**Hand-over after the visit to the city's public works office**

The city is renewing its street clocks and wants each to draw a crowd. It needs a clown musician automaton in a glazed storey of the clock tower, three a year. This is a premium piece: looks and reliability come before cost, but nobody will pay for series tooling.

**The show**
- Twelve shows a day of about three minutes, all year, started without staff, also after a power cut. Between shows the head tilts every five minutes.
- The clown is at least 500 mm tall and must seem to work a music machine. People watch from the front and round both front corners.
- Each arm swings through 30° at 50 beats a minute or more, with a beater of up to 25 g in the hand. The head tilts through 30°. The body turns at least 25° to each side.
- Recorded music carries the tune. Real bells ring in time with it.

**The tower**
- The storey continues a column 1,230 mm wide and 740 mm deep. Fittings may stand 20 mm proud. Height is at most 2,100 mm. The clock above puts no load on it.
- It stands on four M12 anchors, 1,120 mm apart across and 620 mm front to back, the front pair 55 mm behind the front face.
- Mains conduit comes up 470 mm left of the middle and 590 mm behind the front face.
- It arrives by crane in one piece, at most 450 kg.

**Site**
- Rain, frost and typhoon wind of 1.5 kPa from front or rear. The glass must stay clear on cold, damp mornings.
- 100 V mains, at most 350 W.

**Service and safety**
- One technician reaches motors and wearing parts without removing the glazing.
- Opening the case for service stops all drives. There is also a stop that can be reached from outside.

**Design reasoning**

**What storm, crane and timetable ask**

The glass is 1.148 × 1.210 m, so 1.5 kPa puts 2.1 kN on it. The whole storey catches 1.23 × 1.88 m × 1.5 kPa = 3.5 kN at about 0.94 m height. Less the storey's own weight, that pulls about 1.7 kN on each windward anchor, which is easy for M12. Twelve three-minute shows are 36 minutes of running a day, so the main shafts, the waist and the display gears get ball bearings.

**A window without corner posts**

Three flat panes would be cheaper, but need an upright or a glued seam at each front corner, just where the side viewers look. I use one bent pane, 4 + 4 mm laminated, with 90 mm corners. Counted as a flat square plate whose layers only share the load, it sees 0.287 × 0.00075 × 1148² / 4² = 18 MPa. I allow 20 MPa in a gust. Finned EPDM channels hold all four edges, with 4 mm free at the head.

The case is welded S235: 2 mm folded sheet, box-section rings and posts. A bolted aluminium frame would be lighter, but every joint would need a seal. Here only the removable covers, the door, the roof, the side jambs and the glazing are sealed. Against wind from behind, two 25 × 40 × 2.5 mm posts flank the rear hatch. If they carry the whole rear wall, each takes 1.1 kN: 1,100 × 1,222 / 8 / 3,094 = 54 MPa.

**One leg stands, one leg pedals**

The clown pedals a crank geared to a pinned music cylinder, so the eye sees where the music comes from. If both legs pedalled, the body would need a visible strut from behind. Instead one leg is rigid and hides a 20 mm stainless tube with a 14 mm bore, which carries the doll and its cables. A careless 50 N push at neck height gives 50 × 398 / 475 = 42 MPa at its 19 mm seat.

The pedalling leg is passive. Motors at hip and knee would add two drives that must agree with the crank. Thigh and shin measure 95 + 128 = 223 mm, and the pedal is never more than 216 mm from the hip, so the knee cannot lock straight. A spherical bearing in the shoe slides on the pedal pin and forgives small misalignment.

**One motor for crank and cylinder**

A common motor keeps the two in step. At 20 rpm, an 18:72 train turns the cylinder at 5 rpm, and 48:36 with 28:32 turns the crank at 23 rpm. Cylinder and drive shaft are 172 mm apart. A direct 4:1 pair would need a 276 mm wheel rising 58 mm above the console top, so an idler bridges the gap.

I allow 2 N m at the cylinder and 1 N m at the crank for cold grease and friction. At the motor that is 2 / 4 + 1 × 1.17 = 1.7 N m. The motor gives 5 N m, and a slip coupling limits it to 2.5 N m. In a jam, 2.5 / 1.17 / 0.02 = 107 N can reach the pedal, and more near dead centre.

The aluminium plates that carry this shaft each stand on two dowels, one in a hole and one in a slot. Two tight holes would fight over any error in pitch.

The comb is silent, and the cylinder pins pass it by 1 mm. A plucked comb would wear and would not be heard through the glass.

**Arms, head and waist**

A gearmotor directly on each shoulder would reverse at every beat and need end stops. I use a crank and slotted lever: the motor runs one way and the geometry sets the travel. Throw 11.4 mm at 44 mm centres gives 2 × asin(11.4 / 44) = 30°. The head uses 7 and 27 mm for the same angle.

The arm's worst torque is under 0.15 kg × 9.81 × 0.11 m + 0.025 × 9.81 × 0.14 = 0.2 N m, plus a little for acceleration. The 0.25 N m motor gives at least 0.25 × 2.8 = 0.7 N m through the lever. At 58 rpm it makes 58 beats a minute. Each 56 mm arm motor reaches into a notch in the opposite shoulder plate, which keeps the chest narrow.

The waist turns on two thin ball bearings round a hollow spindle for the cables. Its 17 rpm motor and 18:60 gears give 31°/s and 0.5 × 60 / 18 = 1.7 N m before losses. A pin in a slot stops it at ±30°.

**Bells with nothing to see**

A solenoid beside each bell would spoil the view. All six sit under the console top, and each pushes a 3 mm rod up through the bell's tubular stalk. The stroke of 1.35 mm on a 5 mm heel swings the hammer about 15°. It stops 2 mm short of the bell and the hammer flies on, so the bell is not damped. The longest rod is free over 285 mm and buckles at π² × 200,000 × 4.0 / 285² = 97 N, against 15 N from the solenoid. Screwing the solenoid in or out sets the blow.

**Making three a year**

Nothing here repays a mould. Sheet and plate are laser-cut, then folded or milled where needed. Box section is sawn. Round brass and stainless pieces are turned, and the drive gears hobbed. The doll's sculpted skins are sintered PA12, filled and painted. Gearmotors, bearings, solenoids, sensors, glass, lock, fan and control units are bought.

**Power, cables and a clear pane**

Mains enter an earthed box in the lower column, with breaker, surge protector and 24 V supply. With two bells struck, the 24 V side draws 4.8 A: 115 W, or about 135 W at the mains. That leaves 350 − 135 = 215 W for the heater. A 200 W PTC heater can draw more than that while cold, so I use resistance wire, 150 W, which draws about the same cold and hot. Together that is 285 W. Wire doesn't limit its own heat as PTC does, so the heater has a limiter at 85 °C and a thermal fuse. A filter fan pushes air past the heater and up the inside of the pane, and it leaves through the hatch.

A battery-backed clock starts the shows, and a sequencer board keeps the bells with the recording. One trunk cable rises to plugs in the console. From there leads go to motor and solenoids, and up the standing leg.

Stop buttons inside and on the rear wall, and switches on door and hatch, are in series with the coil of the relay that feeds all drive motors and solenoids.

**Assembly and access**

The frame is welded and painted first, then come controls and backdrop. Console and stage are built on the bench and enter through the front before the glass. The rear hatch and three windows in the backdrop open on the main motor, solenoids and plugs. A side door opens on the doll. Hand holes reach the front anchors, and the roof screws give way to M12 eye bolts.

**Check against the brief**

- Column: met. The rear stop button stands 14 mm proud, and the side covers with their screws 8.2 mm.
- Height: met, 1,887 mm over the roof screws.
- Anchors and conduit: met, holes at the given places.
- Mass: estimated at 360 kg, and about 406 kg when every piece is added up. Both are under 450 kg; to be weighed.
- Crane: met for the eye bolts. DIN 580 allows an M12 240 kg at 45°, so two of the four already carry 480 kg.
- Clown: met, about 590 mm.
- Arms and head: met, 30° each, and 58 beats a minute. A brass beater weighs about 13 g.
- Body turn: met, ±30°.
- Show starts, head tilt and bell timing: provided for; to be tested with the controller's program.
- Year-round duty: to be tested.
- Wind: met by calculation for posts, with 54 of S235's 235 MPa, and for anchors, with 1.7 kN of the 84 × 240 = 20 kN at which even a grade 4.6 M12 yields; the bent glass and the rear hatch are to be tested.
- Rain, frost and clear glass: to be tested. Water off the pane drains through the air slots onto the heater, so the heater is sealed to IP44. At 150 W it may clear the pane more slowly than one of 200 W.
- Power: met, about 285 W. With a heater 10% over its rating it is 135 + 1.1 × 150 = 300 W.
- Stops: met for the outside button, the door and the hatch. Missed for the other covers, such as the lower rear panel and the pane, which have no switch: a stop button must be latched before they come off. Before release, each such cover needs a switch in that same circuit. It has to be worked out where the pane's switch and magnet can sit unseen and clear of the steel round them, and how the leads run.
- Service: met for main motor, display motor and solenoids, which lie at most 520 − 30 = 490 mm in from the rear hatch. The doll's motors are at arm's length through the side door, to be tried. Missed for the pedal gears, the cylinder's left bearing and the left-hand bells, which are 0.8 to 1 m from that door, and for lifting out the whole stage: these need the pane off. Before release, a second door, switched like the first, must go into the left wall, 1.2 − 0.8 = 0.4 m from the farthest of these parts; the frame's stiffness has to be worked out anew. The bearing sits behind a pressed-on gear with 5 mm to the console's bulkhead, so it must be tried whether the whole cylinder comes out by that door. Lifting out the stage would still need the pane off: does the city accept that for an unbroken window?
- Premium cost: not costed.

Two further trade-offs: only the waist has an encoder, so arms, head and main drive know their position only from one home signal per cycle, and the display gears have none. And a pedal jam loads the pedal pin to about 300 MPa, so it is turned from cold-drawn bar that yields at 500 MPa or more, and so is the 8 mm crank shaft, which could otherwise bend first; near dead centre the pin may still bend. That stays open: before release, the shoe needs a joint that lets go below 107 × 500 / 300 = 178 N.

The model doesn't have three changes yet: the switches on the other covers, the joint in the shoe, and the second door with the frame reworked for it.

design.py (build123d, millimetres) builds the pieces and their assembly, and ends with product, the parts list, where each made piece names the folder of its shop programs. Its other words: bodies: what moves as one, the first standing still; joins: how the copies of a body hold; joints: a tree, each at 0 in the pose drawn; stops: copies that meet at the end of a range; loops: pins that close a linkage; couples: gears, screws, belts and cables; followers: pushed along until they touch; cables: drawn only; order: each copy with the way it comes from, and how far; show: about six seconds of the product at work; part_of: the larger machine; yearly: how many are made in a year; spec: the ratings, loads, sizes and flows of such a product; drives: what moves each axis; tools: tool points with their payload. Part 1 of 6:

FILE: design.py
"""Clown musician automaton in the glazed storey of a street clock tower."""

import math
from collections import namedtuple
from functools import cache

from build123d import *


X, Y, Z = Vector(1, 0, 0), Vector(0, 1, 0), Vector(0, 0, 1)
SIDES = (-1, 1)  # the viewer's left and right
PITCH = {2.5: 0.45, 3: 0.5, 4: 0.7, 5: 0.8, 6: 1, 8: 1.25, 12: 1.75}  # ISO metric coarse
CLEAR = {2.5: 2.9, 3: 3.4, 4: 4.5, 5: 5.5, 6: 6.6, 8: 9, 12: 13.5}
SINK = {2.5: 5.6, 3: 6.72, 4: 8.96, 5: 11.2}  # ISO 10642 heads
TIGHT = {6: 0.03, 7: 0.04, 8: 0.04, 10: 0.04, 15: 0.05, 20: 0.06}  # press fits, on the shaft, by its diameter
PLAY, DOWEL_TIGHT = 0.04, 0.02  # a running fit, off the shaft; a dowel's hole, under the dowel
DOWEL_D, DOWEL_L, DOWEL_PLAY = 4, 12, 0.02  # ISO 2338 pins that place plates and posts
DOWEL_DEEP, DOWEL_SLOT = 8, 5  # in the foot of a drive plate: the depth of hole and slot, and the slot's length
EDGE_BREAK = 0.3  # x 45 degrees, on the cut edges of the case's panels
CLINCH_HOLE, CLINCH_H, STANDOFF_HOLE = 5.4, 2, 7.1  # self-clinching M4 nuts and standoffs
RIVET_NUTS = {5: (7, 12), 8: (11, 17)}  # by thread: hole, length
FOAM_W, FOAM_T, FOAM_GAP = 10, 6, 4  # sealing strip, squeezed by a third
SEAT_TIGHT, SEAT_PLAY, WAVE_GAP = 0.02, 0.02, 1.5  # a bearing's housing, N7; one in which it floats, H7, and the room for its wave washer
WAVE_FREE, WAVE_T = 2.2, {"608": 0.2, "6001": 0.3}  # a wave washer's free height, and its strip by the bearing
BEARINGS = {"608": (8, 12.5, 22, 7), "6001": (12, 17.1, 28, 8), "6802": (15, 17.9, 24, 5)}  # bore, inner ring, outside, width
CLIPS = {6: (12, 0.7), 7: (14, 0.9), 12: (23, 1.3)}  # DIN 6799 by groove: outside, thickness


def polar(radius, angle, about=(0, 0)):
    return (about[0] + radius * math.cos(math.radians(angle)), about[1] + radius * math.sin(math.radians(angle)))


def meshed(angle, teeth, toward, mate_teeth):
    """The angle of a wheel that lies in that direction from one at the given angle; each has a tooth at its 0."""
    return toward + 180 + (180 + (toward - angle) * teeth) / mate_teeth


# ---- Tower
CASE_W, CASE_D, SHEET = 1200, 520, 2
COL_W, COL_D, COL_H, COL_FRONT = 1230, 740, 250, -210
COL_Y, COL_REAR = COL_FRONT + COL_D / 2, COL_FRONT + COL_D
END_T, DECK_T, NECK_BAR, BAND_BAR, NECK_INSET = 3, 4, 25, 50, 15
SHELL_H = COL_H - 2 * END_T
WINDOW_H = 1222
DECK = COL_H + NECK_BAR + BAND_BAR + DECK_T
CEILING = DECK + WINDOW_H
UPPER_COL = CEILING + DECK_T + BAND_BAR + NECK_BAR
ROOF = UPPER_COL + COL_H - END_T
ROOF_T = 2.5
BACK_BORDER, MULLION_X, MULLION_W, BACK_END = 14, 428, 26, 38  # the landing of the speaker panel
BACK_SCREWS = [(s * x, SHELL_H / 2 + t * z) for s in SIDES for x, z in ((MULLION_X, 96), (COL_W / 2 - 28, 82)) for t in SIDES]
RIB, PANEL_RIB_L, PANEL_RIB_Z = (5, 20), 800, 80  # flat bars on edge, on speaker panel, hatch and jambs
HAND_HOLE, HAND_HOLE_AT, COVER_LAP = (160, 100), (-85, 72), 16  # beside each front anchor: size, middle as (y, z)
VENT_X, SPEAKER_D, SPEAKER_PITCH = 508, 100, 84
POST_W, POST_D, POST_WALL, RAIL = 25, 40, 2.5, 40
POST_X = CASE_W / 2 - SHEET - POST_W / 2
BACKDROP_Y, BACKDROP_T, BACKDROP_FOOT, BACKDROP_H = 345, 3, DECK + 6, 1535
REAR_POST_Y = BACKDROP_Y + BACKDROP_T + POST_D / 2
CENTRE_PANEL_W, SIDE_PANEL_W, GRID, GRID_Z, GRID_W, GRID_DEEP = 429, 304, 105, range(495, 1700, 105), 2.5, 0.6
PANEL_X = (-3.5 * GRID, 0, 3.5 * GRID)
PANEL_SCREW, RAIL_Z = 40, (738, ROOF - RAIL / 2)
ROOF_RAIL_Y, ROOF_SCREW_X = (-150, REAR_POST_Y), 560
BOSS_HOLE, BOSS_L, BOSS_THREAD = 24, 44, 22  # for M12 eye bolts, DIN 580
JAMB_STEP_X, JAMB_STEP, JAMB_X, JAMB_FLARE = 528, 30, 496, (18, 42)
STRIP_W, STRIP_T, STRIP_L, STRIP_SCREWS = 16, 20, WINDOW_H - 45, (104, 596, 1088)
PANE_X, PANE_Y, PANE_R, PANE_T = 574, -170, 90, 8
PANE_GAP, HEAD_GAP, PANE_END, GASKET_T = 4, 4, 6, 5  # a gasket's floor, the free room over the upper one, from glass to jamb, from glass to bead or trim
GASKET_H, GASKET_WALL, FINS, FIN_T, FIN_BITE = 18, 2, (6, 11), 1.2, 0.4  # the fins are 6 long when free, and take up 2.5 either way
TRIM_W, TRIM_H, BEAD_BAR, BEAD_L = 25, 22, 20, 940
TRIM_OUT = GASKET_T + TRIM_W / 2
TRIM_SCREWS = [(s * 300, PANE_Y - TRIM_OUT) for s in SIDES] + [(s * (PANE_X + TRIM_OUT), -35) for s in SIDES]
DOOR_FRONT, HINGE, HINGE_Z = 22, (CASE_W / 2 + 4, REAR_POST_Y - 1), (211, 1011)
DOORWAY, LANDING_W, LANDING_T, STIFFENER, STIFFENER_Y, STIFFENER_L = (SHEET + POST_D, REAR_POST_Y - POST_D / 2), 15, 3, (20, 40), 130, WINDOW_H - 80
HATCH, HATCH_Z, HATCH_LAP, HATCH_SCREW = (600, 1090), 615, 30, 19  # the opening, its middle over the deck
HATCH_POST, HATCH_RIB_L, HATCH_RIB_Z = (HATCH[0] / 2 + 25 + POST_W / 2, CASE_D - SHEET - POST_D / 2), 580, (HATCH_Z - 185, HATCH_Z + 185)
HATCH_SWITCH_Z, OUTER_STOP_X = HATCH_RIB_Z[1] + 5, 470
ANCHORS, ANCHOR_PAD, ANCHOR_PAD_T = [(s * 560, y) for s in SIDES for y in (COL_FRONT + 55, COL_REAR - 65)], 105, 8  # M12 anchor bolts
DRAINS = [(s * 470, y) for s in SIDES for y in (-20, 470)]  # the base stands clear of its footing, on the anchors' levelling nuts
SERVICE_Z, SERVICE_H, SERVICE_WINDOWS = 580, 260, ((-316, 168), (0, 340), (316, 168))  # in the backdrop, behind the console: x and width
LOCK, LOCK_HOLE = (80, 608), (16.3, 14.1)  # y, and height over the deck; the double-D cut-out of M16 cam locks
CAM_T, RAMP, RAMP_FOOT, RAMP_SKEW = 4, 20, (-60, 7), 25
BEARER_X, BEARER_H, BEARER_T, BEARER_Y, BEARER_L = 330, 90, 12, -50, 380
TRUNK_HOLE, SERVICE_HOLE, LAMP_HOLE, DUCT = (105, 300), (200, 430), (470, -120), (-470, 380)
WAY_D, LAMP_HOLE_D, GROMMET_FLANGE = 40, 16, 2  # cable ways
RISERS = {"display": (-8, 8), "lamp": (6, 4), "stop": (-2, -11)}  # the leads in the service hole
LAMP_Y, LAMP_L, EXHAUST_Z, FAN_SIZE, FAN_PITCH = -120, 860, 1080, 120, 105
HEATER, AIR_SLOT, AIR_SLOT_Y, AIR_SLOT_PITCH, AIR_SLOTS = (30, 860, 50), (104, 10), -126, 112, 8  # under the deck, along the foot of the pane
DECK_UNITS = {"Stop button": ((555, 280), (44, 50, 45)), "Door switch": ((575, 190), (13, 36, 26))}

# ---- Control box, in its own frame: x to the viewer's left, y up, z rearward
BOX_W, BOX_H, BOX_D, BOX_Y, BOX_LIP, LID_FLANGE = 760, 210, 130, 340, 28, 20
BOX_RETURN, BOX_FOOT, BOX_FOOT_X = 16, 16, 300
BOX_Z = END_T + BOX_FOOT + BOX_H / 2
BOX_UNITS = {"Breaker": ((320, -10), (36, 85, 65)), "Surge protector": ((265, -10), (36, 85, 65)), "Power supply": ((140, -10), (159, 97, 30)),
             "Drive relay": ((20, -10), (45, 85, 70)), "Master clock": ((-310, 45), (70, 40, 30)), "Audio player": ((-310, -50), (100, 50, 30))}
EAR = 6  # from a unit's end to its fixing screw
LID_SCREWS = [(s * (BOX_W / 2 + 18), y) for s in SIDES for y in (-80, 80)]
BOARD_AT, BOARD_W, BOARD_H, BOARD_T, BOARD_LIFT = (-130, -25), 180, 110, 1.6, 8
BOARD_HOLES = [(s * (BOARD_W / 2 - 5), t * (BOARD_H / 2 - 5)) for s in (-1, 0, 1) for t in SIDES]
BOARD_PLUGS = {"supply": (80, 20), "trunk": (29, 44), "display": (-28, 44), "lamp": (-44, 44), "fan": (-60, 44), "clock": (-82, 18), "audio": (-82, -18)}
ENTRY_AT, ENTRY_SCREW, ENTRY_T = (-130, 60), 85, 8
ENTRY_HOLES = {"heater": (60, 6), "stop": (45, 4), "trunk": (29, 10), "left speaker": (6, 3), "right speaker": (-12, 3), "display": (-28, 4), "lamp": (-44, 4), "fan": (-60, 4)}
INLET_AT, EARTH_AT, LID_EARTH = (-76, 40), (350, -78), (350, -55)

# ---- Console
PLINTH_W, PLINTH_FRONT, PLINTH_REAR, PLINTH_SLOPE, PLINTH_H = 942, -75, 340, 23, 91
PLINTH = DECK + BEARER_H + SHEET
CHASSIS_T, CONSOLE_H, TOP_T, BULKHEAD_T = 6, 300, 4, 10
FLOOR = PLINTH + CHASSIS_T
TOP = FLOOR + CONSOLE_H + TOP_T
CONSOLE_W, CONSOLE_FRONT, CONSOLE_REAR, RECESS_X, RECESS_Y, SKIN_X = 876, -60, 330, 207, 34, 425
BEDPLATE_T = 3
BULKHEAD_X = RECESS_X + BULKHEAD_T / 2
CHASSIS_BOLTS = [(s * BEARER_X, y) for s in SIDES for y in (40, 280)]
BULKHEAD_SCREW_Y, RIB_SCREW_Y = (-25, 240), (112, 172)
BULKHEAD_DOWEL_Y, RIB_DOWEL_Y = (0, 170), (103, 181)
SKIN_SCREWS = [(245, -42), (407, 20), (407, 290)]
BEDPLATE_FEET, BEDPLATE_HEAD = [(-40, 68), (150, 68)], (-50, 48)
CORNER_POST, POST_PIECE, POST_BEAD = (431, -51), 100, 25
FINIAL_X, FINIAL_D, FINIAL_H = [238 + 41 * k for k in range(5)], 24, 25
GRILLE_AT, GRILLE_W, GRILLE_H, GRILLE_T, FRAME_T, FRAME_W, ROSETTE_D = (317.5, 571.5), 149, 243, 1.5, 3, 9, 27
ROSETTES = [(s * GRILLE_W / 2, t * GRILLE_H / 2) for s in SIDES for t in SIDES]
BACKING_T = 4
TERMINALS = ((120, 240), (150, 30, 30))

# ---- Music movement
CYLINDER, CYLINDER_D, CYLINDER_BORE, CYLINDER_L, CAP_D, CAP_T = (-28, 651), 86, 80, 314, 90, 7
PIN_D, PIN_HOLE, PIN_L, PIN_ROWS = 2, 2.05, 12, 16
COMB_TEETH, COMB_PITCH, COMB_T, COMB_SLOT, COMB_FOOT, COMB_ROOTS = 47, 6.4, 1.5, 1.8, 505, (540, 552)
COMB_TIP = CYLINDER[1] - CYLINDER_BORE / 2 - PIN_L - 1  # the pins clear the silent comb by 1
COMB_SCREWS = [(x, 526) for x in (-129, -43, 43, 129)]
TUNE = [(360 * row / PIN_ROWS, COMB_PITCH * ((5 * row + 8 * voice + row * voice % 3) % COMB_TEETH - COMB_TEETH // 2)) for row in range(PIN_ROWS) for voice in range(6)]
STEPS = {"Comb bed": (60, 45, 4, 494), "Upper step": (70, 25, 2.5, 469), "Lower step": (80, 28, 2.5, 441)}  # depth, height, wall, underside
STEP_L, STEP_SCREW_X, SILL_BAR, CLAMP_T = 412, 100, 14, 4
BRACKET_X, BRACKET_T, BRACKET_D, FOOT_T, BRACKET_SCREW, FOOT_SCREW = 167, 16, 50, 4, 14, (18, 42)
BRACKET_REACH = RECESS_Y - FOOT_T - CYLINDER[0]

# ---- Main gear train, as (y, z)
FINE, COARSE, FACE = 1.5, 2, 16
PINION_TEETH, CYLINDER_TEETH, WHEEL_TEETH, LAY_WHEEL_TEETH, LAY_PINION_TEETH, CRANK_TEETH = 18, 72, 48, 36, 28, 32
OUTER_GEARS, INNER_GEARS = -202, -180  # x of their left faces
DRIVE_ANGLE, CRANK_ANGLE = 24, 62
MESH_GAP = 0.4  # on the centres of gears that stand on different plates
IDLER = polar(FINE * CYLINDER_TEETH + MESH_GAP, 0, CYLINDER)
DRIVE = polar(FINE * (CYLINDER_TEETH + PINION_TEETH) / 2, DRIVE_ANGLE, IDLER)
LAY = polar(COARSE * (WHEEL_TEETH + LAY_WHEEL_TEETH) / 2 + MESH_GAP, 90, DRIVE)
CRANK = polar(COARSE * (LAY_PINION_TEETH + CRANK_TEETH) / 2, CRANK_ANGLE, LAY)
HOME_FLAG = 35
BEARING_RIB_X, MOTOR_RIB_X, MOTOR_OFFSET, MOTOR_PITCH, MOTOR_BOSS = -150, -70, 15, 58, 27
OUTER_POST_X, OUTER_POST_T, INNER_POST_X, INNER_POST_T, POST_HEAD = -217, 10, -123, 12, 15
OUTER_POST_SCREWS, INNER_POST_SCREWS = (132, 180), (163, 187)
OUTER_POST_DOWELS, INNER_POST_DOWELS = (144, 168), (175,)
CRANK_SHAFT_X, CRANK_X, CRANK_T, CRANK_THROW, PEDAL_ANGLE = -237, -102, 10, 20, 225
CRANK_BODY, CRANK_COLLAR, PEDAL_PIN_L = 11, (14, 7, 9), 80  # the shaft between its bearings; the collar on its end: outside, bore, length
PEDAL = polar(CRANK_THROW, PEDAL_ANGLE, CRANK)

# ---- Pipes, bells, drum
PIPE_D, PIPE_WALL, PIPE_Y, PIPE_PITCH, PIPE_BEAD_Z, PIPE_RAIL_W, PIPE_RAIL_H, PIPE_SOCKET = 16, 1, 290, 38, 1014, 22, 12, 9
PIPE_X = [179 + PIPE_PITCH * k for k in range(6)]
PIPE_L = [574 - 16 * k for k in range(6)]
PIPE_FOOT, PIPE_MID = TOP + PIPE_RAIL_H - PIPE_SOCKET, sum(PIPE_X) / 6
BELLS = {"Small": (359, 150, 1027, 60, 28), "Middle": (322, 90, 949, 69, 32), "Large": (287, 30, 852, 77, 36)}  # x, y, z of the mouth; mouth and crown across
BELL_H, BELL_CROWN, STALK_D, STALK_BORE, STALK_IN = 55, 5, 14, 9, 16
HAMMER_PIVOT, HAMMER_T, HAMMER_SWING, HAMMER_HEAD, HEEL = (-5, 26), 5, 15, 3.5, (5, -2, 2.5)
HAMMER_FLIGHT = 2  # the stroke ends so far short of the bell, and the hammer flies on: the rod may be 0.4 too long
STALK_FOOT_D, STALK_FOOT_T, STALK_FOOT_STUD, NOSE_NUT, NOSE_SETTING = 22, 3, 20, 5, 2
SOLENOID_Z = TOP - STALK_FOOT_STUD - NOSE_NUT - NOSE_SETTING  # its shoulder; it is screwed in or out under the console top to set the blow, and locked by its nut
PLUNGER_TOP, ROD_D, ROD_SEAT, ROD_THREAD, STROKE = 19, 3, 7, 14, 1.35
DRUM, DRUM_Y, DRUM_SHELL_D, DRUM_SHELL_T, DRUM_L, DRUM_HEAD_T, HOOP_D, HOOP_T, DRUM_RODS = (122, 846), 40, 220, 1.5, 48, 2, 228, 4, 8
ROD_ANGLES = [360 * (k + 0.5) / DRUM_RODS for k in range(DRUM_RODS)]
SADDLE_Y, SADDLE_T, SADDLE_W, SADDLE_SCREW = (DRUM_Y + 16, DRUM_Y + 52), 8, 140, 61

# ---- Display gears, as (x, z)
DISPLAY_MODULE, DISPLAY_T, DISPLAY_Y, DISPLAY_TEETH, DISPLAY_TOWARD = 5, 8, 337, (36, 16, 28, 40), (46, 80, 150)
DISPLAY, DISPLAY_ANGLE = [(-20, 1352)], [80]
for _k, _toward in enumerate(DISPLAY_TOWARD):
    DISPLAY.append(polar(DISPLAY_MODULE * (DISPLAY_TEETH[_k] + DISPLAY_TEETH[_k + 1]) / 2, _toward, DISPLAY[-1]))
    DISPLAY_ANGLE.append(meshed(DISPLAY_ANGLE[-1], DISPLAY_TEETH[_k], _toward, DISPLAY_TEETH[_k + 1]))
DISPLAY_WEBS, WEB_DEEP = ((40, 77), (17, 24), (31, 54), (42, 87)), 1.5  # radii of hub and rim
BRIDGE_T, BRIDGE_W, SPACER_L, MOTOR_PLATE_T = 20, 44, 24, 3
BRIDGE_SCREWS = [polar(32, DISPLAY_TOWARD[0], DISPLAY[0]), polar(32, DISPLAY_TOWARD[2], DISPLAY[2]), polar(32, DISPLAY_TOWARD[2] + 180, DISPLAY[3])]
DISPLAY_PILLARS = [polar(30, DISPLAY_TOWARD[0] + s * 90, DISPLAY[0]) for s in SIDES]
DISPLAY_MOTOR_PITCH = 31

# ---- Doll: x and y from its upright axis
DOLL_Y, WALL = 180, 2.5
PEDESTAL_R, PEDESTAL_H, PEDESTAL_FACETS = (66, 60), 48, 12
PEDESTAL_SCREWS = [polar(44, 45 + 90 * k) for k in range(4)]
LEG_X, HIP_Z, THIGH_L, THIGH_ANGLE = 31, 1011, 95, 29
KNEE = polar(THIGH_L, 270 - THIGH_ANGLE, (DOLL_Y, HIP_Z))
FOOT_LIFT = 10
SHIN_L, SHIN_ANGLE = math.dist(KNEE, PEDAL), math.degrees(math.atan2(PEDAL[0] - KNEE[0], KNEE[1] - PEDAL[1]))
KNEE_R, KNEE_BORE, TONGUE_W, KNEE_PLAY, KNEE_FOLD, SOLE, ANKLE = 23, 4.1, 25, 1.2, 79, 9, 32
LEG_BUSH_SEAT, PEDAL_BEARING = 10.1, (6, 10, 14, 6, 4)  # GE 6: bore, ball, outside, widths of ball and ring
STANDING_FOOT = TOP + PEDESTAL_H + SOLE
TUBE_D, TUBE_BORE, TUBE_SEAT, TUBE_IN, HIP_PLATE_T, PELVIS_T = 20, 14, 19, 40, 10, 12
STAGE_HOLE = 18
PELVIS = HIP_Z + HIP_PLATE_T / 2 + SPACER_L
PELVIS_PILLARS, SKIRT_SCREWS = [(22, -17), (22, 17), (48, 0)], [(-40, -14), (40, -17)]
WAIST_MODULE, WAIST_TEETH, WAIST_FACE, WAIST_FLAG, WAIST_SWING = 0.8, (18, 60), 6, 17.5, 30
FLAG_W, FLAG_ARC, STOP_SLOT_W, STOP_PIN, STOP_PIN_L = 6, (190, 212), 5, (-WAIST_FLAG, 0), 16
WAIST_CLIP_Z, SPINDLE_END = -2, -4.5  # from the underside of the pelvis, whose rolled face the turning clip clears
WAIST_MOTOR_Y = WAIST_MODULE * sum(WAIST_TEETH) / 2 + 0.15
WAIST_PINION_ANGLE = meshed(90, WAIST_TEETH[1], 90, WAIST_TEETH[0])
WAIST_GEARS = PELVIS + PELVIS_T + 2
TURNTABLE, TURNTABLE_T = WAIST_GEARS + WAIST_FACE + 6, 4
SPINE_FOOT = TURNTABLE + TURNTABLE_T
TURNTABLE_SCREWS, SPINE_SCREW_X, BELT_SCREW_X, JUNCTION = [(s * 8, t * 10) for s in SIDES for t in SIDES], 15, 42, ((0, -29), (12, 30, 18))
HEM, BELT_Z, BUCKLE_Y = 998, (1064, 1078), -53
SHOULDER, SHOULDER_LEAN, SHOULDER_R, SEAM, ARM_POSE = (65, 1152), 4, 27, 2, 9
NECK_Z, NECK_BALL, HEAD_POSE, HEAD_DECK, BRIM_Z, HAT_LEAN = 1177, 28, 3, 32, 107, 6
NECK_HOLE = 2 * NECK_BALL + 4  # in tunic and collar, which the painted head clears through its whole tilt
ELBOW, FIST, MALLET_TIP = Vector(43, -45, -29), Vector(92, -100, -41), Vector(156, -140, -17)  # from the right shoulder's seam
FOREARM, MALLET_WAY, MALLET_BALL, MALLET_GRIP = (FIST - ELBOW).normalized(), (MALLET_TIP - FIST).normalized(), 12, 12
BOBBLE = (0, -66, 34)

# A rocker unit has z outward from its plate's face: motor behind the plate, then crank, then slotted lever
Rocker = namedtuple("Rocker", "centres throw stagger pose sensor")
ARM_ROCKER, HEAD_ROCKER = Rocker(44, 11.4, 19.6, ARM_POSE, (20, 25)), Rocker(27, 7, 0, HEAD_POSE, (15, 35))
ARMATURE_T, CHEEK_IN, CHEEK_SCREW_Y, LEVER_Z, LEVER_T, BUSH_L = 6, 32, (-13, -66), 8, 6, 16
SMALL_MOTOR_D, SMALL_MOTOR_L, SMALL_MOTOR_PITCH, MOTOR_BOSS_HOLE, SENSOR_L = 22, 56, 17, 7.1, 18  # a planetary gearhead of four stages with its motor
MOTOR_WEB, MOTOR_SHAFT_L, ENCODER_L, CHEEK_NOTCH = 3, 10, 8, ((-14.8, -37.5), 25)  # each arm's motor reaches into a notch of the other's cheek
ARM_SCREW, HEAD_SCREW_X, HAT_SCREW, HAT_TAB_Y = CHEEK_IN + 8, 6, (50, 95), (36, 45)
SENSOR_PITCH = 0.5  # M5 x 0.5
TUNIC_SCREWS = [(s * 9, 1097, ARMATURE_T / 2) for s in SIDES] + [(s * 46, 1170, 0.1) for s in SIDES]  # x, z, half the gap between the bosses

# Skins: rows of (height, half width, front, back, fullness)
TUNIC = [(1078.3, 57.5, -47, 46, 2.4), (1100, 59.5, -51, 49, 3), (1125, 60.5, -57, 49, 3.2), (1150, 62, -61, 46, 3), (1163, 61, -59.5, 43, 2.8),
         (1173, 55, -50, 39, 2.5), (1181, 42, -38, 35, 2.2), (1185, 33, -32, 32, 2)]
SKIRT = [(HEM, 79, -74, 74, 2.1), (1001, 80, -75, 75, 2.1), (1010, 77, -71, 71, 2.1), (1030, 70, -62, 62, 2.1), (1050, 62, -52, 52, 2), (1063, 58, -47, 47, 2)]
HEAD = [(20, 10, -28, -8, 2), (23, 22, -38, 14, 2), (28, 31, -42, 28, 2.1), (36, 38, -45, 36, 2.2), (48, 43, -47, 44, 2.3), (64, 46, -46, 49, 2.3), (85, 47, -46, 52, 2.3), (118, 46, -45, 50, 2.2)]
HAT = [(0, 50, -52, 54, 2.1), (4, 51, -53, 55, 2.1), (8, 49.5, -51, 53, 2.1), (25, 49, -50, 51, 2), (46, 45, -45, 46, 2), (65, 36, -37, 36, 2), (79, 23, -25, 22, 2), (85, 11, -13, 10, 2), (87, 3, -5, 2, 2)]
THIGH = [(-118, 3, -3, 3, 2), (-115, 11.5, -11.5, 11.5, 2), (-108, 19, -19, 19, 2), (-95, 23, -23, 23, 2), (-75, 25, -24, 24, 2), (-50, 27.5, -25, 25, 2), (-22, 28.5, -25, 26, 2),
         (0, 28, -23, 23, 2.2), (12, 23, -18, 18, 2.2), (19, 13, -10, 10, 2), (21, 4, -3, 3, 2)]
SHIN = [(-104, 17, -17, 17, 2), (-88, 17.5, -17, 18, 2), (-68, 20.5, -19, 22, 2), (-42, 23.5, -21, 26, 2), (-22, 22.5, -21, 23, 2), (-9, 21, -21, 21, 2)]
LEG = [(ANKLE, 17, -17, 17, 2), (42, 17.5, -17, 18, 2), (62, 20.5, -19, 22, 2), (88, 23.5, -21, 26, 2), (112, 22, -22, 22, 2), (128, 23, -24, 22, 2), (150, 25, -24, 24, 2),
       (175, 27.5, -25, 25, 2), (200, 28.5, -26, 26, 2), (213, 28.5, -26, 26, 2)]
SHOE = [(-24, 6, -2, 14, 2), (-20, 15, -7, 22, 2.6), (-8, 20, -SOLE, 27, 3.2), (8, 22, -SOLE, 27, 3.4), (26, 23, -7, 20, 3), (42, 19, -1, 17, 2.4), (54, 12, 8, 21, 2), (62, 6, 19, 28, 2), (66, 3, 27, 33, 2)]  # heel to toe
PUFFS, PUFF_R, PUFF_H, CURL_R, CURL_RISE = [((57, 4, 71), (-105, 75)), ((27, 35, 72), (10, 100))], 25, 35, 11, 2.2  # centre, and the sector that has curls
HAT_STUDS = [(0, 30)] + [polar(13, 90 + 72 * k, (0, 30)) for k in range(5)]
SKIRT_STUDS, SKIRT_STUD_Z = [18 + 36 * k - 90 for k in range(10)], 1024
HEM_BAND_T, HEM_NOTCH_Z, HEM_POINT_Z, HEM_POINT_W = 0.8, 1006, 1038, 48  # the raised zigzag round the skirt
COLLAR_BUTTON = ((0, -61.5, 1156), 4.5)
EYE, NOSE_Z, NOSE_D, MOUTH_Z = (23, 79), 64, 18, 41


# ---- Sketching and drilling aids
Bow = namedtuple("Bow", "x y r")  # a corner that is reached by an arc, anticlockwise if r is positive


def outline(*corners):
    """A face through (x, y) corners; (x, y, r) is rounded."""
    spots, ends, edges = [Vector(c[0], c[1]) for c in corners], [], []
    for k, (corner, b) in enumerate(zip(corners, spots)):
        if len(corner) == 3 and not isinstance(corner, Bow):
            u, v = (spots[k - 1] - b).normalized(), (spots[(k + 1) % len(spots)] - b).normalized()
            half = math.radians(u.get_angle(v)) / 2
            ends.append((b + u * (corner[2] / math.tan(half)), b + (u + v).normalized() * (corner[2] / math.sin(half) - corner[2]), b + v * (corner[2] / math.tan(half))))
        else:
            ends.append((b,))
    for k, (corner, end) in enumerate(zip(corners, ends)):
        a, b = ends[k - 1][-1], end[0]
        if isinstance(corner, Bow):
            rise = abs(corner.r) - math.sqrt(max(corner.r**2 - (b - a).length ** 2 / 4, 0))
            edges.append(Edge.make_three_point_arc(a, (a + b) / 2 + (b - a).normalized().cross(Z) * math.copysign(rise, corner.r), b))
        elif (b - a).length > 1e-6:
            edges.append(Edge.make_line(a, b))
        if len(end) == 3:
            edges.append(Edge.make_three_point_arc(*end))
    face = Face(Wire(edges))
    return face if face.normal_at().Z > 0 else -face


def half_section(*corners):
    """The (radius, z) outline of a turned piece."""
    return Plane.XZ * outline(*corners)


def folded(line, t, r=None):
    """The section of a sheet of thickness t that lies to the left of a line, with the inside radius r at its bends."""
    r, spots, near, far = r or t, [Vector(*p) for p in line], [], []
    ways = [(b - a).normalized() for a, b in zip(spots, spots[1:])]
    for p, u, v in zip(spots, ways[:1] + ways, ways + ways[-1:]):
        q, turn = p + Z.cross(u + v) * (t / (1 + u.dot(v))), u.cross(v).Z
        radii = [(), ()] if abs(turn) < 1e-9 else [(r + t,), (r,)] if turn > 0 else [(r,), (r + t,)]
        near.append((p.X, p.Y, *radii[0]))
        far.append((q.X, q.Y, *radii[1]))
    return outline(*near, *far[::-1])


def bay(out, t, end):
    """A strip in plan that follows the pane: its outer face lies so far outside the glass."""
    x, y = PANE_X + out, PANE_Y - out
    return folded([(-x, end), (-x, y), (x, y), (x, end)], t, PANE_R + out - t)


def toothed(module, teeth, thin=0.05):
    """An involute spur wheel of 20 degrees, with a tooth on +x; each tooth is thinner by that share of a module."""
    pitch = module * teeth / 2
    base, root, tip, blend = pitch * math.cos(math.radians(20)), pitch - 1.25 * module, pitch + module, 0.3 * module
    roll = lambda r: math.sqrt(max(r * r / base**2 - 1, 0)) - math.acos(min(base / r, 1))
    half = lambda r: math.degrees((math.pi / 2 - thin) / teeth + roll(pitch) - roll(r))
    low, edges = root + blend, []
    foot = half(low) + math.degrees(blend / root)
    flank = [(root, foot), (root + 0.3 * blend, half(low) + 0.3 * (foot - half(low))), (low, half(low))]
    flank += [(r, half(r)) for r in ((low + pitch) / 2, pitch, (pitch + tip) / 2, tip)]
    tooth = [(r, -a) for r, a in flank] + [(tip, 0)] + flank[::-1] + [(root, 180 / teeth), (root, 360 / teeth - foot)]
    for k in range(teeth):
        points = [polar(r, a + 360 * k / teeth) for r, a in tooth]
        edges += [Edge.make_three_point_arc(*points[i : i + 3]) for i in range(0, len(points) - 2, 2)]
    return Face(Wire(edges))


def frame(origin, z_dir, x_dir=None):
    return Location(Plane(origin=origin, x_dir=x_dir, z_dir=z_dir))


def level(points, z):
    return [(p[0], p[1], z) for p in points]


def cut_round(points, along, *corners):
    """Takes a turned hollow out of the part in work at each point; its z runs into the part."""
    tool = Solid.revolve(half_section(*corners), 360, Axis.Z)
    add([frame(p, along) * tool for p in points], mode=Mode.SUBTRACT)


def drill(points, d, depth, along=-Z, point=False):
    cut_round(points, along, (0, 0), (d / 2, 0), (d / 2, depth), (0, depth + 0.3 * d * point))


def countersink(points, thread, depth, along=-Z):
    """A clearance hole for an ISO 10642 screw."""
    r, rim = CLEAR[thread] / 2, SINK[thread] / 2
    cut_round(points, along, (0, 0), (rim, 0), (r, rim - r), (r, depth), (0, depth))


def tap(points, thread, depth, along=-Z, pitch=None):
    """A blind tapped hole, drilled three pitches deeper."""
    pitch = pitch or PITCH[thread]
    core = (thread - pitch) / 2
    cut_round(points, along, (0, 0), (thread / 2, 0), (thread / 2, depth), (core, depth), (core, depth + 3 * pitch), (0, depth + 3 * pitch + 0.6 * core))


def rivet_nut_holes(points, thread, wall, along):
    """Sunk for a rivet nut's small head."""
    r = RIVET_NUTS[thread][0] / 2
    cut_round(points, along, (0, 0), (r + 0.5, 0), (r, 0.5), (r, wall), (0, wall))


def bearing_seat(points, size, thickness, count=1, along=-Z, floats=False, deeper=0):
    """A pocket with a lead-in, and a lip that touches the outer ring only."""
    _, _, outside, width = BEARINGS[size]
    r, lip, deep = (outside + (SEAT_PLAY if floats else -SEAT_TIGHT)) / 2, outside / 2 - 1.5, count * width + deeper
    cut_round(points, along, (0, 0), (r + 0.3, 0), (r, 0.3), (r, deep), (lip, deep), (lip, thickness), (0, thickness))


def dowel_holes(points, deep, along):
    """Blind, and a sliding fit."""
    drill(points, DOWEL_D + DOWEL_PLAY, deep, along, point=True)


def stud(thread, length, pitch=None):
    """Corners of a threaded stud below z = 0, from its tip to its relief groove."""
    pitch = pitch or PITCH[thread]
    r, core, relief = thread / 2, thread / 2 - 0.7 * pitch, 1.5 if pitch < 1 else 2
    return [(0, -length), (core, -length), (r, -length + 0.7 * pitch), (r, -relief), (core, -relief), (core, 0)]


def clip_groove(r, groove, z):
    """Corners of a DIN 6799 groove that begins at z."""
    return [(r, z), (groove / 2, z), (groove / 2, z + CLIPS[groove][1] + 0.1), (r, z + CLIPS[groove][1] + 0.1)]


def box_section(w, h, wall, r=4):
    with BuildSketch() as section:
        RectangleRounded(w, h, r)
        if r > wall:
            RectangleRounded(w - 2 * wall, h - 2 * wall, r - wall, mode=Mode.SUBTRACT)
        else:
            Rectangle(w - 2 * wall, h - 2 * wall, mode=Mode.SUBTRACT)
    return section.sketch


def oval(z, half, front, back, n):
    """A section of a skin; n = 2 is an ellipse, more is fuller."""
    points = []
    for k in range(20):
        s, c = math.sin(k * math.pi / 10), math.cos(k * math.pi / 10)
        r = (abs(s) ** n + abs(c) ** n) ** (-1 / n)
        points.append(Vector(-half * r * s, (front + back) / 2 + (back - front) / 2 * r * c, z))
    return Wire([Edge.make_spline(points, periodic=True, parameters=list(range(21)))])


def skin(rows, wall=0.0, span=None):
    """A smooth solid through the rows; with a wall, the room inside it (or a coat outside it), between the heights of span."""
    steps = [math.hypot(b[0] - a[0], max(abs(v - u) for u, v in zip(a[1:4], b[1:4]))) for a, b in zip(rows, rows[1:])]
    rates = [[(v - u) / h for u, v in zip(a, b)] for a, b, h in zip(rows, rows[1:], steps)]
    slopes = [rates[0], *([2 * p * q / (p + q) if p * q > 0 else 0 for p, q in zip(a, b)] for a, b in zip(rates, rates[1:])), rates[-1]]

    def row(s):
        k = 0
        while k < len(steps) - 1 and s > steps[k]:
            s, k = s - steps[k], k + 1
        t, h = s / steps[k], steps[k]
        return [(1 + 2 * t) * (1 - t) ** 2 * a + t * (1 - t) ** 2 * h * p + t * t * (3 - 2 * t) * b + t * t * (t - 1) * h * q for a, b, p, q in zip(rows[k], rows[k + 1], slopes[k], slopes[k + 1])]

    count = max(14, round(sum(steps) / 8))
    even = [row(k * sum(steps) / (count - 1)) for k in range(count)]
    sections = []
    for k, r in enumerate(even):
        a, b = even[max(k - 1, 0)], even[min(k + 1, count - 1)]
        inset = [wall * min(math.hypot(1, (b[i] - a[i]) / (b[0] - a[0])), 1.8) for i in (1, 2, 3)]
        past = (wall > 0) * ((k == count - 1) - (k == 0)) * 0.5
        if span is None or span[0] <= r[0] <= span[1]:
            sections.append(oval(r[0] + past, r[1] - inset[0], r[2] + inset[1], r[3] - inset[2], r[4]))
    return Solid.make_loft(sections)


def ball(centre, r):
    return frame(centre, (1, 2, 3)) * Solid.make_sphere(r)


def rod(a, b, d):
    a, b = Vector(a), Vector(b)
    return Solid.make_cylinder(d / 2, (b - a).length, Plane(a, z_dir=b - a))


def spot(solid, start, way):
    """The place where a ray from inside leaves a skin, sunk 0.6 for a stone's seat."""
    point, normal = max(solid.find_intersection_points(Axis(start, way)), key=lambda hit: hit[0].dot(Vector(way)))
    normal = normal if normal.dot(Vector(way)) > 0 else -normal
    return frame(point - normal * 0.6, normal)


def seat_stones(places, d):
    add([at * Solid.make_cylinder(d / 2 + 0.15, 4) for at in places], mode=Mode.SUBTRACT)


def flat_holes(points, d):
    """Holes in the sketch in work."""
    with Locations(*[tuple(p) for p in points]):
        Circle(d / 2, mode=Mode.SUBTRACT)


def ears(unit):
    """Where the two screws of a bought unit go."""
    (x, y), (_, length, _) = unit
    return [(x, y + s * (length / 2 + EAR)) for s in SIDES]


# ---- Tower: welded frame
def column_plate(inset):
    return Pos(0, COL_Y) * RectangleRounded(COL_W - 2 * inset, COL_D - 2 * inset, 4, mode=Mode.PRIVATE)


def make_base_plate():
    with BuildPart() as plate:
        with BuildSketch():
            add(column_plate(0))
            flat_holes(ANCHORS, 14)
            flat_holes([DUCT], WAY_D)  # for the site's conduit
            flat_holes(DRAINS, 10)
        extrude(amount=END_T)
    return plate.part


def make_anchor_pad():
    with BuildPart() as pad:
        with BuildSketch():
            RectangleRounded(ANCHOR_PAD, ANCHOR_PAD, 5)
            flat_holes([(0, 0)], 14)
        extrude(amount=ANCHOR_PAD_T)
    return pad.part


@cache
def make_upper_shell():
    x = COL_W / 2
    with BuildPart() as shell:
        extrude(folded([(-x, COL_REAR), (-x, COL_FRONT), (x, COL_FRONT), (x, COL_REAR)], SHEET), SHELL_H)
    return shell.part


COVER_SCREWS = [(s * (HAND_HOLE[0] / 2 + HATCH_SCREW), t * (HAND_HOLE[1] / 2 - 10)) for s in SIDES for t in SIDES]


def make_column_shell():
    with BuildPart() as shell:
        add(make_upper_shell())
        with BuildSketch(Plane.YZ):
            with Locations(HAND_HOLE_AT):
                RectangleRounded(*HAND_HOLE, 3)
                with Locations(*COVER_SCREWS):
                    Circle(STANDOFF_HOLE / 2)
        extrude(amount=COL_W, both=True, mode=Mode.SUBTRACT)
    return shell.part


def make_anchor_cover():
    with BuildPart() as cover:
        with BuildSketch():
            RectangleRounded(HAND_HOLE[0] + 2 * HATCH_LAP, HAND_HOLE[1] + 2 * COVER_LAP, 8)
            flat_holes(COVER_SCREWS, CLEAR[4])
        extrude(amount=SHEET)
    return cover.part


def make_cover_seal():
    return border(HAND_HOLE[0] + 2 * FOAM_W + 4, HAND_HOLE[1] + 2 * FOAM_W + 4, FOAM_W, FOAM_T)


VENTS = [(s * VENT_X, SHELL_H / 2) for s in SIDES]
SPEAKER_SCREWS = [(s * SPEAKER_PITCH / 2, t * SPEAKER_PITCH / 2) for s in SIDES for t in SIDES]
FAN_SCREWS = [(s * FAN_PITCH / 2, t * FAN_PITCH / 2) for s in SIDES for t in SIDES]


def make_column_back():
    """Welded into the upper column; the roof is bedded on its flange."""
    with BuildPart() as back:
        extrude(Plane.YZ * folded([(COL_REAR, 0), (COL_REAR, SHELL_H), (COL_REAR - 25, SHELL_H)], SHEET), COL_W / 2 - SHEET, both=True)
    return back.part


def make_back_landing():
    """Welded into the lower column; the lid of the control box passes its middle window."""
    high, inner, outer = SHELL_H - 2 * BACK_BORDER, MULLION_X + MULLION_W / 2, COL_W / 2 - SHEET - BACK_END
    with BuildPart() as landing:
        with BuildSketch():
            Rectangle(COL_W - 2 * SHEET, SHELL_H, align=(Align.CENTER, Align.MIN))
            with Locations((0, SHELL_H / 2)):
                RectangleRounded(2 * MULLION_X - MULLION_W, high, 3, mode=Mode.SUBTRACT)
                with GridLocations(inner + outer, 1, 2, 1):
                    RectangleRounded(outer - inner, high, 3, mode=Mode.SUBTRACT)
            flat_holes(BACK_SCREWS, STANDOFF_HOLE)
        extrude(amount=SHEET)
    return landing.part


def make_back_seal():
    return border(COL_W - 12, SHELL_H - 5, FOAM_W, FOAM_T)


def air_vent(centre):
    """Slots and screw holes for a fan or filter, in the sketch in work."""
    flat_holes([(centre[0] + x, centre[1] + y) for x, y in FAN_SCREWS], CLEAR[4])
    with Locations(centre), GridLocations(1, 10, 1, 10):
        SlotOverall(FAN_PITCH - 15, 6, mode=Mode.SUBTRACT)


def rib(length):
    with BuildPart() as bar:
        Box(*RIB, length)
    return bar.part


def make_panel_rib():
    return rib(PANEL_RIB_L)


def make_speaker_panel():
    """The lower column's back; the speakers sound through its vents, and the fan draws its air."""
    with BuildPart() as back:
        with BuildSketch():
            with Locations((0, SHELL_H / 2)):
                RectangleRounded(COL_W - 8, SHELL_H - 2, 3)
            flat_holes(BACK_SCREWS + [(x + u, y + v) for x, y in VENTS for u, v in SPEAKER_SCREWS], CLEAR[4])
            with Locations(*VENTS), GridLocations(1, 9, 1, 6):
                SlotOverall(70, 5, mode=Mode.SUBTRACT)
            air_vent((0, SHELL_H / 2))
        extrude(amount=SHEET)
    return back.part


def make_cap_plate():
    with BuildPart() as cap:
        with BuildSketch():
            add(column_plate(0))
            add(column_plate(NECK_INSET + NECK_BAR + 5), mode=Mode.SUBTRACT)
        extrude(amount=END_T)
    return cap.part


def mitred_bar(size, length, screws=()):
    """A side of a ring; +x is outward. The trim's screws, at (x, z), run through deck or ceiling into its +y wall."""
    with BuildPart() as bar:
        extrude(box_section(size, size, SHEET), length / 2, both=True)
        for s in SIDES:
            split(bisect_by=Plane((0, 0, s * (length - size) / 2), z_dir=(1, 0, -s)))
        drill([(-size / 2, 0, 0)], 5, SHEET, X)  # vent for welding
        if screws:
            drill([(x, size / 2, z) for x, z in screws], 5, SHEET, -Y)
    return bar.part


def make_long_neck_bar():
    return mitred_bar(NECK_BAR, COL_W - 2 * NECK_INSET)


def make_short_neck_bar():
    return mitred_bar(NECK_BAR, COL_D - 2 * NECK_INSET)


HEATER_SCREW_X = [s * (HEATER[1] / 2 + EAR) for s in SIDES]


def make_long_band_bar():
    with BuildPart() as bar:
        add(mitred_bar(BAND_BAR, COL_W, [(COL_FRONT + BAND_BAR / 2 - y, x) for x, y in TRIM_SCREWS[:2]]))
        rivet_nut_holes([(-BAND_BAR / 2, 0, x) for x in HEATER_SCREW_X], 5, SHEET, X)
    return bar.part


def make_short_band_bar():
    x, y = TRIM_SCREWS[-1]
    return mitred_bar(BAND_BAR, COL_D, [(x - (COL_W - BAND_BAR) / 2, s * (COL_Y - y)) for s in SIDES])


DECK_SCREWS, SWITCH_SCREWS = ears(DECK_UNITS["Stop button"]), ears(DECK_UNITS["Door switch"])


def make_deck():
    with BuildPart() as deck:
        with BuildSketch():
            add(column_plate(5))
            flat_holes([TRUNK_HOLE, SERVICE_HOLE], WAY_D)
            flat_holes(TRIM_SCREWS, 5)
            flat_holes(DECK_SCREWS, 4)
            flat_holes(SWITCH_SCREWS, 3)
            with Locations((0, AIR_SLOT_Y)), GridLocations(AIR_SLOT_PITCH, 1, AIR_SLOTS, 1):  # air rises here, and what runs off the glass drains
                SlotOverall(*AIR_SLOT, mode=Mode.SUBTRACT)
        extrude(amount=DECK_T)
    return deck.part


LAMP_SCREWS = [(s * (LAMP_L / 2 + EAR), LAMP_Y) for s in SIDES]


def make_ceiling():
    with BuildPart() as ceiling:
        with BuildSketch():
            add(column_plate(5))
            with Locations((0, 235)):  # the backdrop and the gears rise through it
                RectangleRounded(1110, 470, 10, mode=Mode.SUBTRACT)
            flat_holes(TRIM_SCREWS, 5)
            flat_holes(LAMP_SCREWS, 4)
            flat_holes([LAMP_HOLE], LAMP_HOLE_D)
        extrude(amount=DECK_T)
    return ceiling.part


def make_front_post():
    with BuildPart() as post:
        extrude(box_section(POST_W, POST_D, POST_WALL), WINDOW_H)
        rivet_nut_holes([(0, -POST_D / 2, z) for z in STRIP_SCREWS], 5, POST_WALL, Y)
    return post.part


def make_rear_post():
    with BuildPart() as post:
        extrude(box_section(POST_W, POST_D, POST_WALL), WINDOW_H)
        drill([(-POST_W / 2, 0, WINDOW_H / 2)], 5, POST_WALL, X)  # vent for welding
    return post.part


HATCH_SWITCH_SCREWS = ears(((0, HATCH_SWITCH_Z), DECK_UNITS["Door switch"][1]))


def make_hatch_post():
    """Carries the wind on rear wall and hatch to deck and ceiling."""
    with BuildPart() as post:
        extrude(box_section(POST_W, POST_D, POST_WALL), WINDOW_H)
        drill([(-POST_W / 2, y, z) for y, z in HATCH_SWITCH_SCREWS], 3, POST_WALL, X)
    return post.part


PANEL_SCREW_X = [x + s * PANEL_SCREW for x in PANEL_X for s in SIDES]


def make_backdrop_rail():
    with BuildPart() as rail:
        extrude(box_section(RAIL, RAIL, POST_WALL), POST_X - POST_W / 2, both=True)
        rivet_nut_holes([(-RAIL / 2, 0, x) for x in PANEL_SCREW_X], 5, POST_WALL, X)
    return rail.part


def make_roof_rail():
    with BuildPart() as rail:
        extrude(box_section(RAIL, RAIL, POST_WALL), COL_W / 2 - SHEET, both=True)
        rivet_nut_holes([(-RAIL / 2, 0, x) for x in PANEL_SCREW_X], 5, POST_WALL, X)
        drill([(0, RAIL / 2, s * ROOF_SCREW_X) for s in SIDES], BOSS_HOLE, RAIL, -Y)
    return rail.part


def make_lifting_boss():
    """Takes a roof screw, or an eye bolt in its place."""
    r = BOSS_HOLE / 2 - 0.1
    with BuildPart() as boss:
        revolve(half_section((0, -BOSS_L), (r - 1, -BOSS_L), (r, 1 - BOSS_L), (r, 0), (0, 0)), Axis.Z)
        tap([(0, 0, 0)], 12, BOSS_THREAD)
    return boss.part


ROOF_SCREWS = [(s * ROOF_SCREW_X, y) for s in SIDES for y in ROOF_RAIL_Y]


def make_roof():
    with BuildPart() as roof:
        with BuildSketch():
            add(column_plate(0))
            flat_holes(ROOF_SCREWS, CLEAR[12])
        extrude(amount=ROOF_T)
    return roof.part


def make_bearer():
    """In (y, z), from its front end and its foot."""
    with BuildPart() as bearer:
        with BuildSketch():
            Rectangle(BEARER_L, BEARER_H, align=(Align.MIN, Align.MIN))
            with Locations((BEARER_L / 2, BEARER_H / 2 - 5)), GridLocations(124, 1, 3, 1):
                RectangleRounded(108, 56, 10, mode=Mode.SUBTRACT)
        extrude(amount=BEARER_T)
        tap([(y - BEARER_Y, BEARER_H, BEARER_T / 2) for x, y in CHASSIS_BOLTS if x > 0], 6, 12, -Y)
    return bearer.part


def make_glazing_bead():
    with BuildPart() as bar:
        extrude(box_section(BEAD_BAR, BEAD_BAR, SHEET, 3), BEAD_L / 2, both=True)
    return bar.part


# ---- Tower: walls, door and glazing. Heights are over the deck
def make_left_wall():
    with BuildPart() as wall:
        extrude(outline((DOOR_FRONT, 0), (HINGE[1] - 2, 0), (HINGE[1] - 2, WINDOW_H), (DOOR_FRONT, WINDOW_H)), SHEET)
    return wall.part

def make_door():
    with BuildSketch() as cut_out:
        Circle(LOCK_HOLE[0] / 2)
        Rectangle(LOCK_HOLE[1], LOCK_HOLE[0] + 2, mode=Mode.INTERSECT)
    with BuildPart() as door:
        with BuildSketch():
            add(outline((DOOR_FRONT, 2, 2), (HINGE[1] - 2, 2, 2), (HINGE[1] - 2, WINDOW_H - 2, 2), (DOOR_FRONT, WINDOW_H - 2, 2)))
            add(Pos(*LOCK) * cut_out.sketch, mode=Mode.SUBTRACT)
        extrude(amount=SHEET)
    return door.part


def make_door_stiffener():
    with BuildPart() as bar:
        extrude(box_section(*STIFFENER, SHEET), STIFFENER_L / 2, both=True)
    return bar.part


def border(width, height, wide, t):
    """A flat frame of that outside size."""
    with BuildPart() as piece:
        with BuildSketch():
            RectangleRounded(width, height, 2)
            RectangleRounded(width - 2 * wide, height - 2 * wide, 2, mode=Mode.SUBTRACT)
        extrude(amount=t)
    return piece.part


def make_door_landing():
    return border(DOORWAY[1] - DOORWAY[0], WINDOW_H, LANDING_W, LANDING_T)  # welded all round


def make_door_seal():
    return border(DOORWAY[1] - DOORWAY[0] - 8, WINDOW_H - 8, FOAM_W, FOAM_T)


def make_lock_cam():
    """Its ramp draws the door onto its seal."""
    with BuildPart() as cam:
        with BuildSketch():
            add(outline((-58, -7, 5), (12, -13, 10), (12, 13, 10), (-58, 7, 5)))
            Rectangle(6.2, 6.2, mode=Mode.SUBTRACT)
        extrude(amount=CAM_T)
        split(bisect_by=Plane(Pos(*RAMP_FOOT) * Rot(0, 0, RAMP_SKEW) * Rot(-RAMP, 0, 0)), keep=Keep.BOTTOM)
    return cam.part


HATCH_SCREWS = [((HATCH[0] / 2 + HATCH_SCREW) * (2 * i / 3 - 1), HATCH_Z + (HATCH[1] / 2 + HATCH_SCREW) * (2 * k / 5 - 1)) for i in range(4) for k in range(6) if i in (0, 3) or k in (0, 5)]


def make_rear_wall():
    x, y = CASE_W / 2, HINGE[1] + 2
    with BuildPart() as wall:
        extrude(folded([(x, y), (x, CASE_D), (-x, CASE_D), (-x, y)], SHEET), WINDOW_H)
        with BuildSketch(Plane.XZ.offset(-CASE_D)):
            with Locations((0, HATCH_Z)):
                RectangleRounded(*HATCH, 3)
            with Locations(*HATCH_SCREWS):
                Circle(STANDOFF_HOLE / 2)
            with Locations((OUTER_STOP_X, HATCH_SWITCH_Z)):  # IEC 60947-5-1, 22.3 with its key notch
                Circle(22.3 / 2)
                Rectangle(3.2, 24.1 - 22.3 / 2, align=(Align.CENTER, Align.MIN))
        extrude(amount=SHEET, mode=Mode.SUBTRACT)
    return wall.part


def make_rear_hatch():
    """Opens on the display's drive and, through the backdrop, on main motor, solenoids and the stage's plugs."""
    with BuildPart() as hatch:
        with BuildSketch():
            with Locations((0, HATCH_Z)):
                RectangleRounded(HATCH[0] + 2 * HATCH_LAP, HATCH[1] + 2 * HATCH_LAP, 10)
            flat_holes(HATCH_SCREWS, CLEAR[4])
            air_vent((0, EXHAUST_Z))
        extrude(amount=SHEET)
    return hatch.part


def make_hatch_rib():
    return rib(HATCH_RIB_L)


def make_hatch_seal():
    return border(HATCH[0] + 2 * FOAM_W + 4, HATCH[1] + 2 * FOAM_W + 4, FOAM_W, FOAM_T)


@cache
def make_right_jamb():
    out, up = JAMB_FLARE
    with BuildPart() as jamb:
        extrude(Pos(0, 0, 1) * folded([(JAMB_X, JAMB_STEP), (JAMB_STEP_X, JAMB_STEP), (JAMB_STEP_X, 0), (CASE_W / 2, 0), (CASE_W / 2, DOOR_FRONT - 2)], SHEET), WINDOW_H - 2)
        for end, way in ((0, 1), (WINDOW_H, -1)):
            extrude(Plane.XZ * outline((JAMB_X, end), (JAMB_X + out, end), (JAMB_X, end + way * up)), JAMB_STEP + SHEET, dir=Y, mode=Mode.SUBTRACT)
        drill([(POST_X, 0, z) for z in STRIP_SCREWS], CLEAR[5], SHEET, Y)
    return jamb.part


def make_left_jamb():
    with BuildPart() as jamb:
        add(mirror(make_right_jamb(), Plane.YZ, mode=Mode.PRIVATE))
    return jamb.part


def make_jamb_bead():
    return rib(STRIP_L)


def make_side_strip():
    """With the jamb's bead it makes the rebate for the glass; +x is away from it."""
    with BuildPart() as strip:
        Box(STRIP_W, STRIP_T, STRIP_L)
        drill([(POST_X - PANE_X - GASKET_T - STRIP_W / 2, -STRIP_T / 2, z - WINDOW_H / 2) for z in STRIP_SCREWS], CLEAR[5], STRIP_T, Y)
    return strip.part


def make_trim():
    with BuildPart() as trim:
        extrude(bay(GASKET_T + TRIM_W, TRIM_W, -0.5), TRIM_H)
        countersink(level(TRIM_SCREWS, TRIM_H), 5, TRIM_H)
    return trim.part


def make_pane():
    with BuildPart() as pane:
        extrude(bay(0, PANE_T, -PANE_END), WINDOW_H - 2 * PANE_GAP - HEAD_GAP)
    return pane.part


def make_pane_gasket():
    out = GASKET_T + FIN_BITE
    with BuildPart() as gasket:
        extrude(bay(GASKET_WALL, PANE_T + 2 * GASKET_WALL, 0), GASKET_H)
        for z in FINS:
            extrude(Pos(0, 0, z) * bay(out, PANE_T + 2 * out, 0), FIN_T)
        extrude(Pos(0, 0, PANE_GAP) * bay(0, PANE_T, 1), GASKET_H, mode=Mode.SUBTRACT)
    return gasket.part


def make_pane_seal():
    """On an upright edge of the glass, which is y = 0."""
    with BuildPart() as seal:
        with BuildSketch():
            with Locations((0, GASKET_WALL)):
                Rectangle(PANE_T + 2 * GASKET_WALL, STRIP_T - PANE_END + GASKET_WALL, align=(Align.CENTER, Align.MAX))
            with Locations(*[(0, -y) for y in FINS]):
                Rectangle(PANE_T + 2 * (GASKET_T + FIN_BITE), FIN_T)
            Rectangle(PANE_T, STRIP_T, align=(Align.CENTER, Align.MAX), mode=Mode.SUBTRACT)
        extrude(amount=WINDOW_H - HEAD_GAP - 2 * GASKET_H)
    return seal.part


# ---- Backdrop and display gears. A panel's y is the height over its foot
def panel(k, width):
    centre, (window_x, window_w) = PANEL_X[k], SERVICE_WINDOWS[k]
    with BuildPart() as sheet:
        with BuildSketch():
            Rectangle(width, BACKDROP_H, align=(Align.CENTER, Align.MIN))
            flat_holes([(s * PANEL_SCREW, z - BACKDROP_FOOT) for s in SIDES for z in RAIL_Z], CLEAR[5])
            if not centre:
                flat_holes([(x, z - BACKDROP_FOOT) for x, z in DISPLAY], 16)
                flat_holes([(x, z - BACKDROP_FOOT) for x, z in BRIDGE_SCREWS], CLEAR[5])
            with Locations((window_x - centre, SERVICE_Z - BACKDROP_FOOT)):
                RectangleRounded(window_w, SERVICE_H, 15, mode=Mode.SUBTRACT)
        extrude(amount=BACKDROP_T)
        with BuildSketch(Plane.XY.offset(BACKDROP_T)):
            for a, b in grid_lines(centre, width):
                SlotCenterPoint(((a[0] + b[0]) / 2, (a[1] + b[1]) / 2), b, GRID_W)
        extrude(amount=-GRID_DEEP, mode=Mode.SUBTRACT)
    return sheet.part


def grid_lines(centre, width):
    low, high = GRID_Z[0] - BACKDROP_FOOT - 40, GRID_Z[-1] - BACKDROP_FOOT + 40
    upright = [((x, low), (x, high)) for x in (GRID * k - centre for k in range(-5, 6)) if abs(x) < width / 2 - 10]
    return upright + [((-width / 2 - 3, z - BACKDROP_FOOT), (width / 2 + 3, z - BACKDROP_FOOT)) for z in GRID_Z]
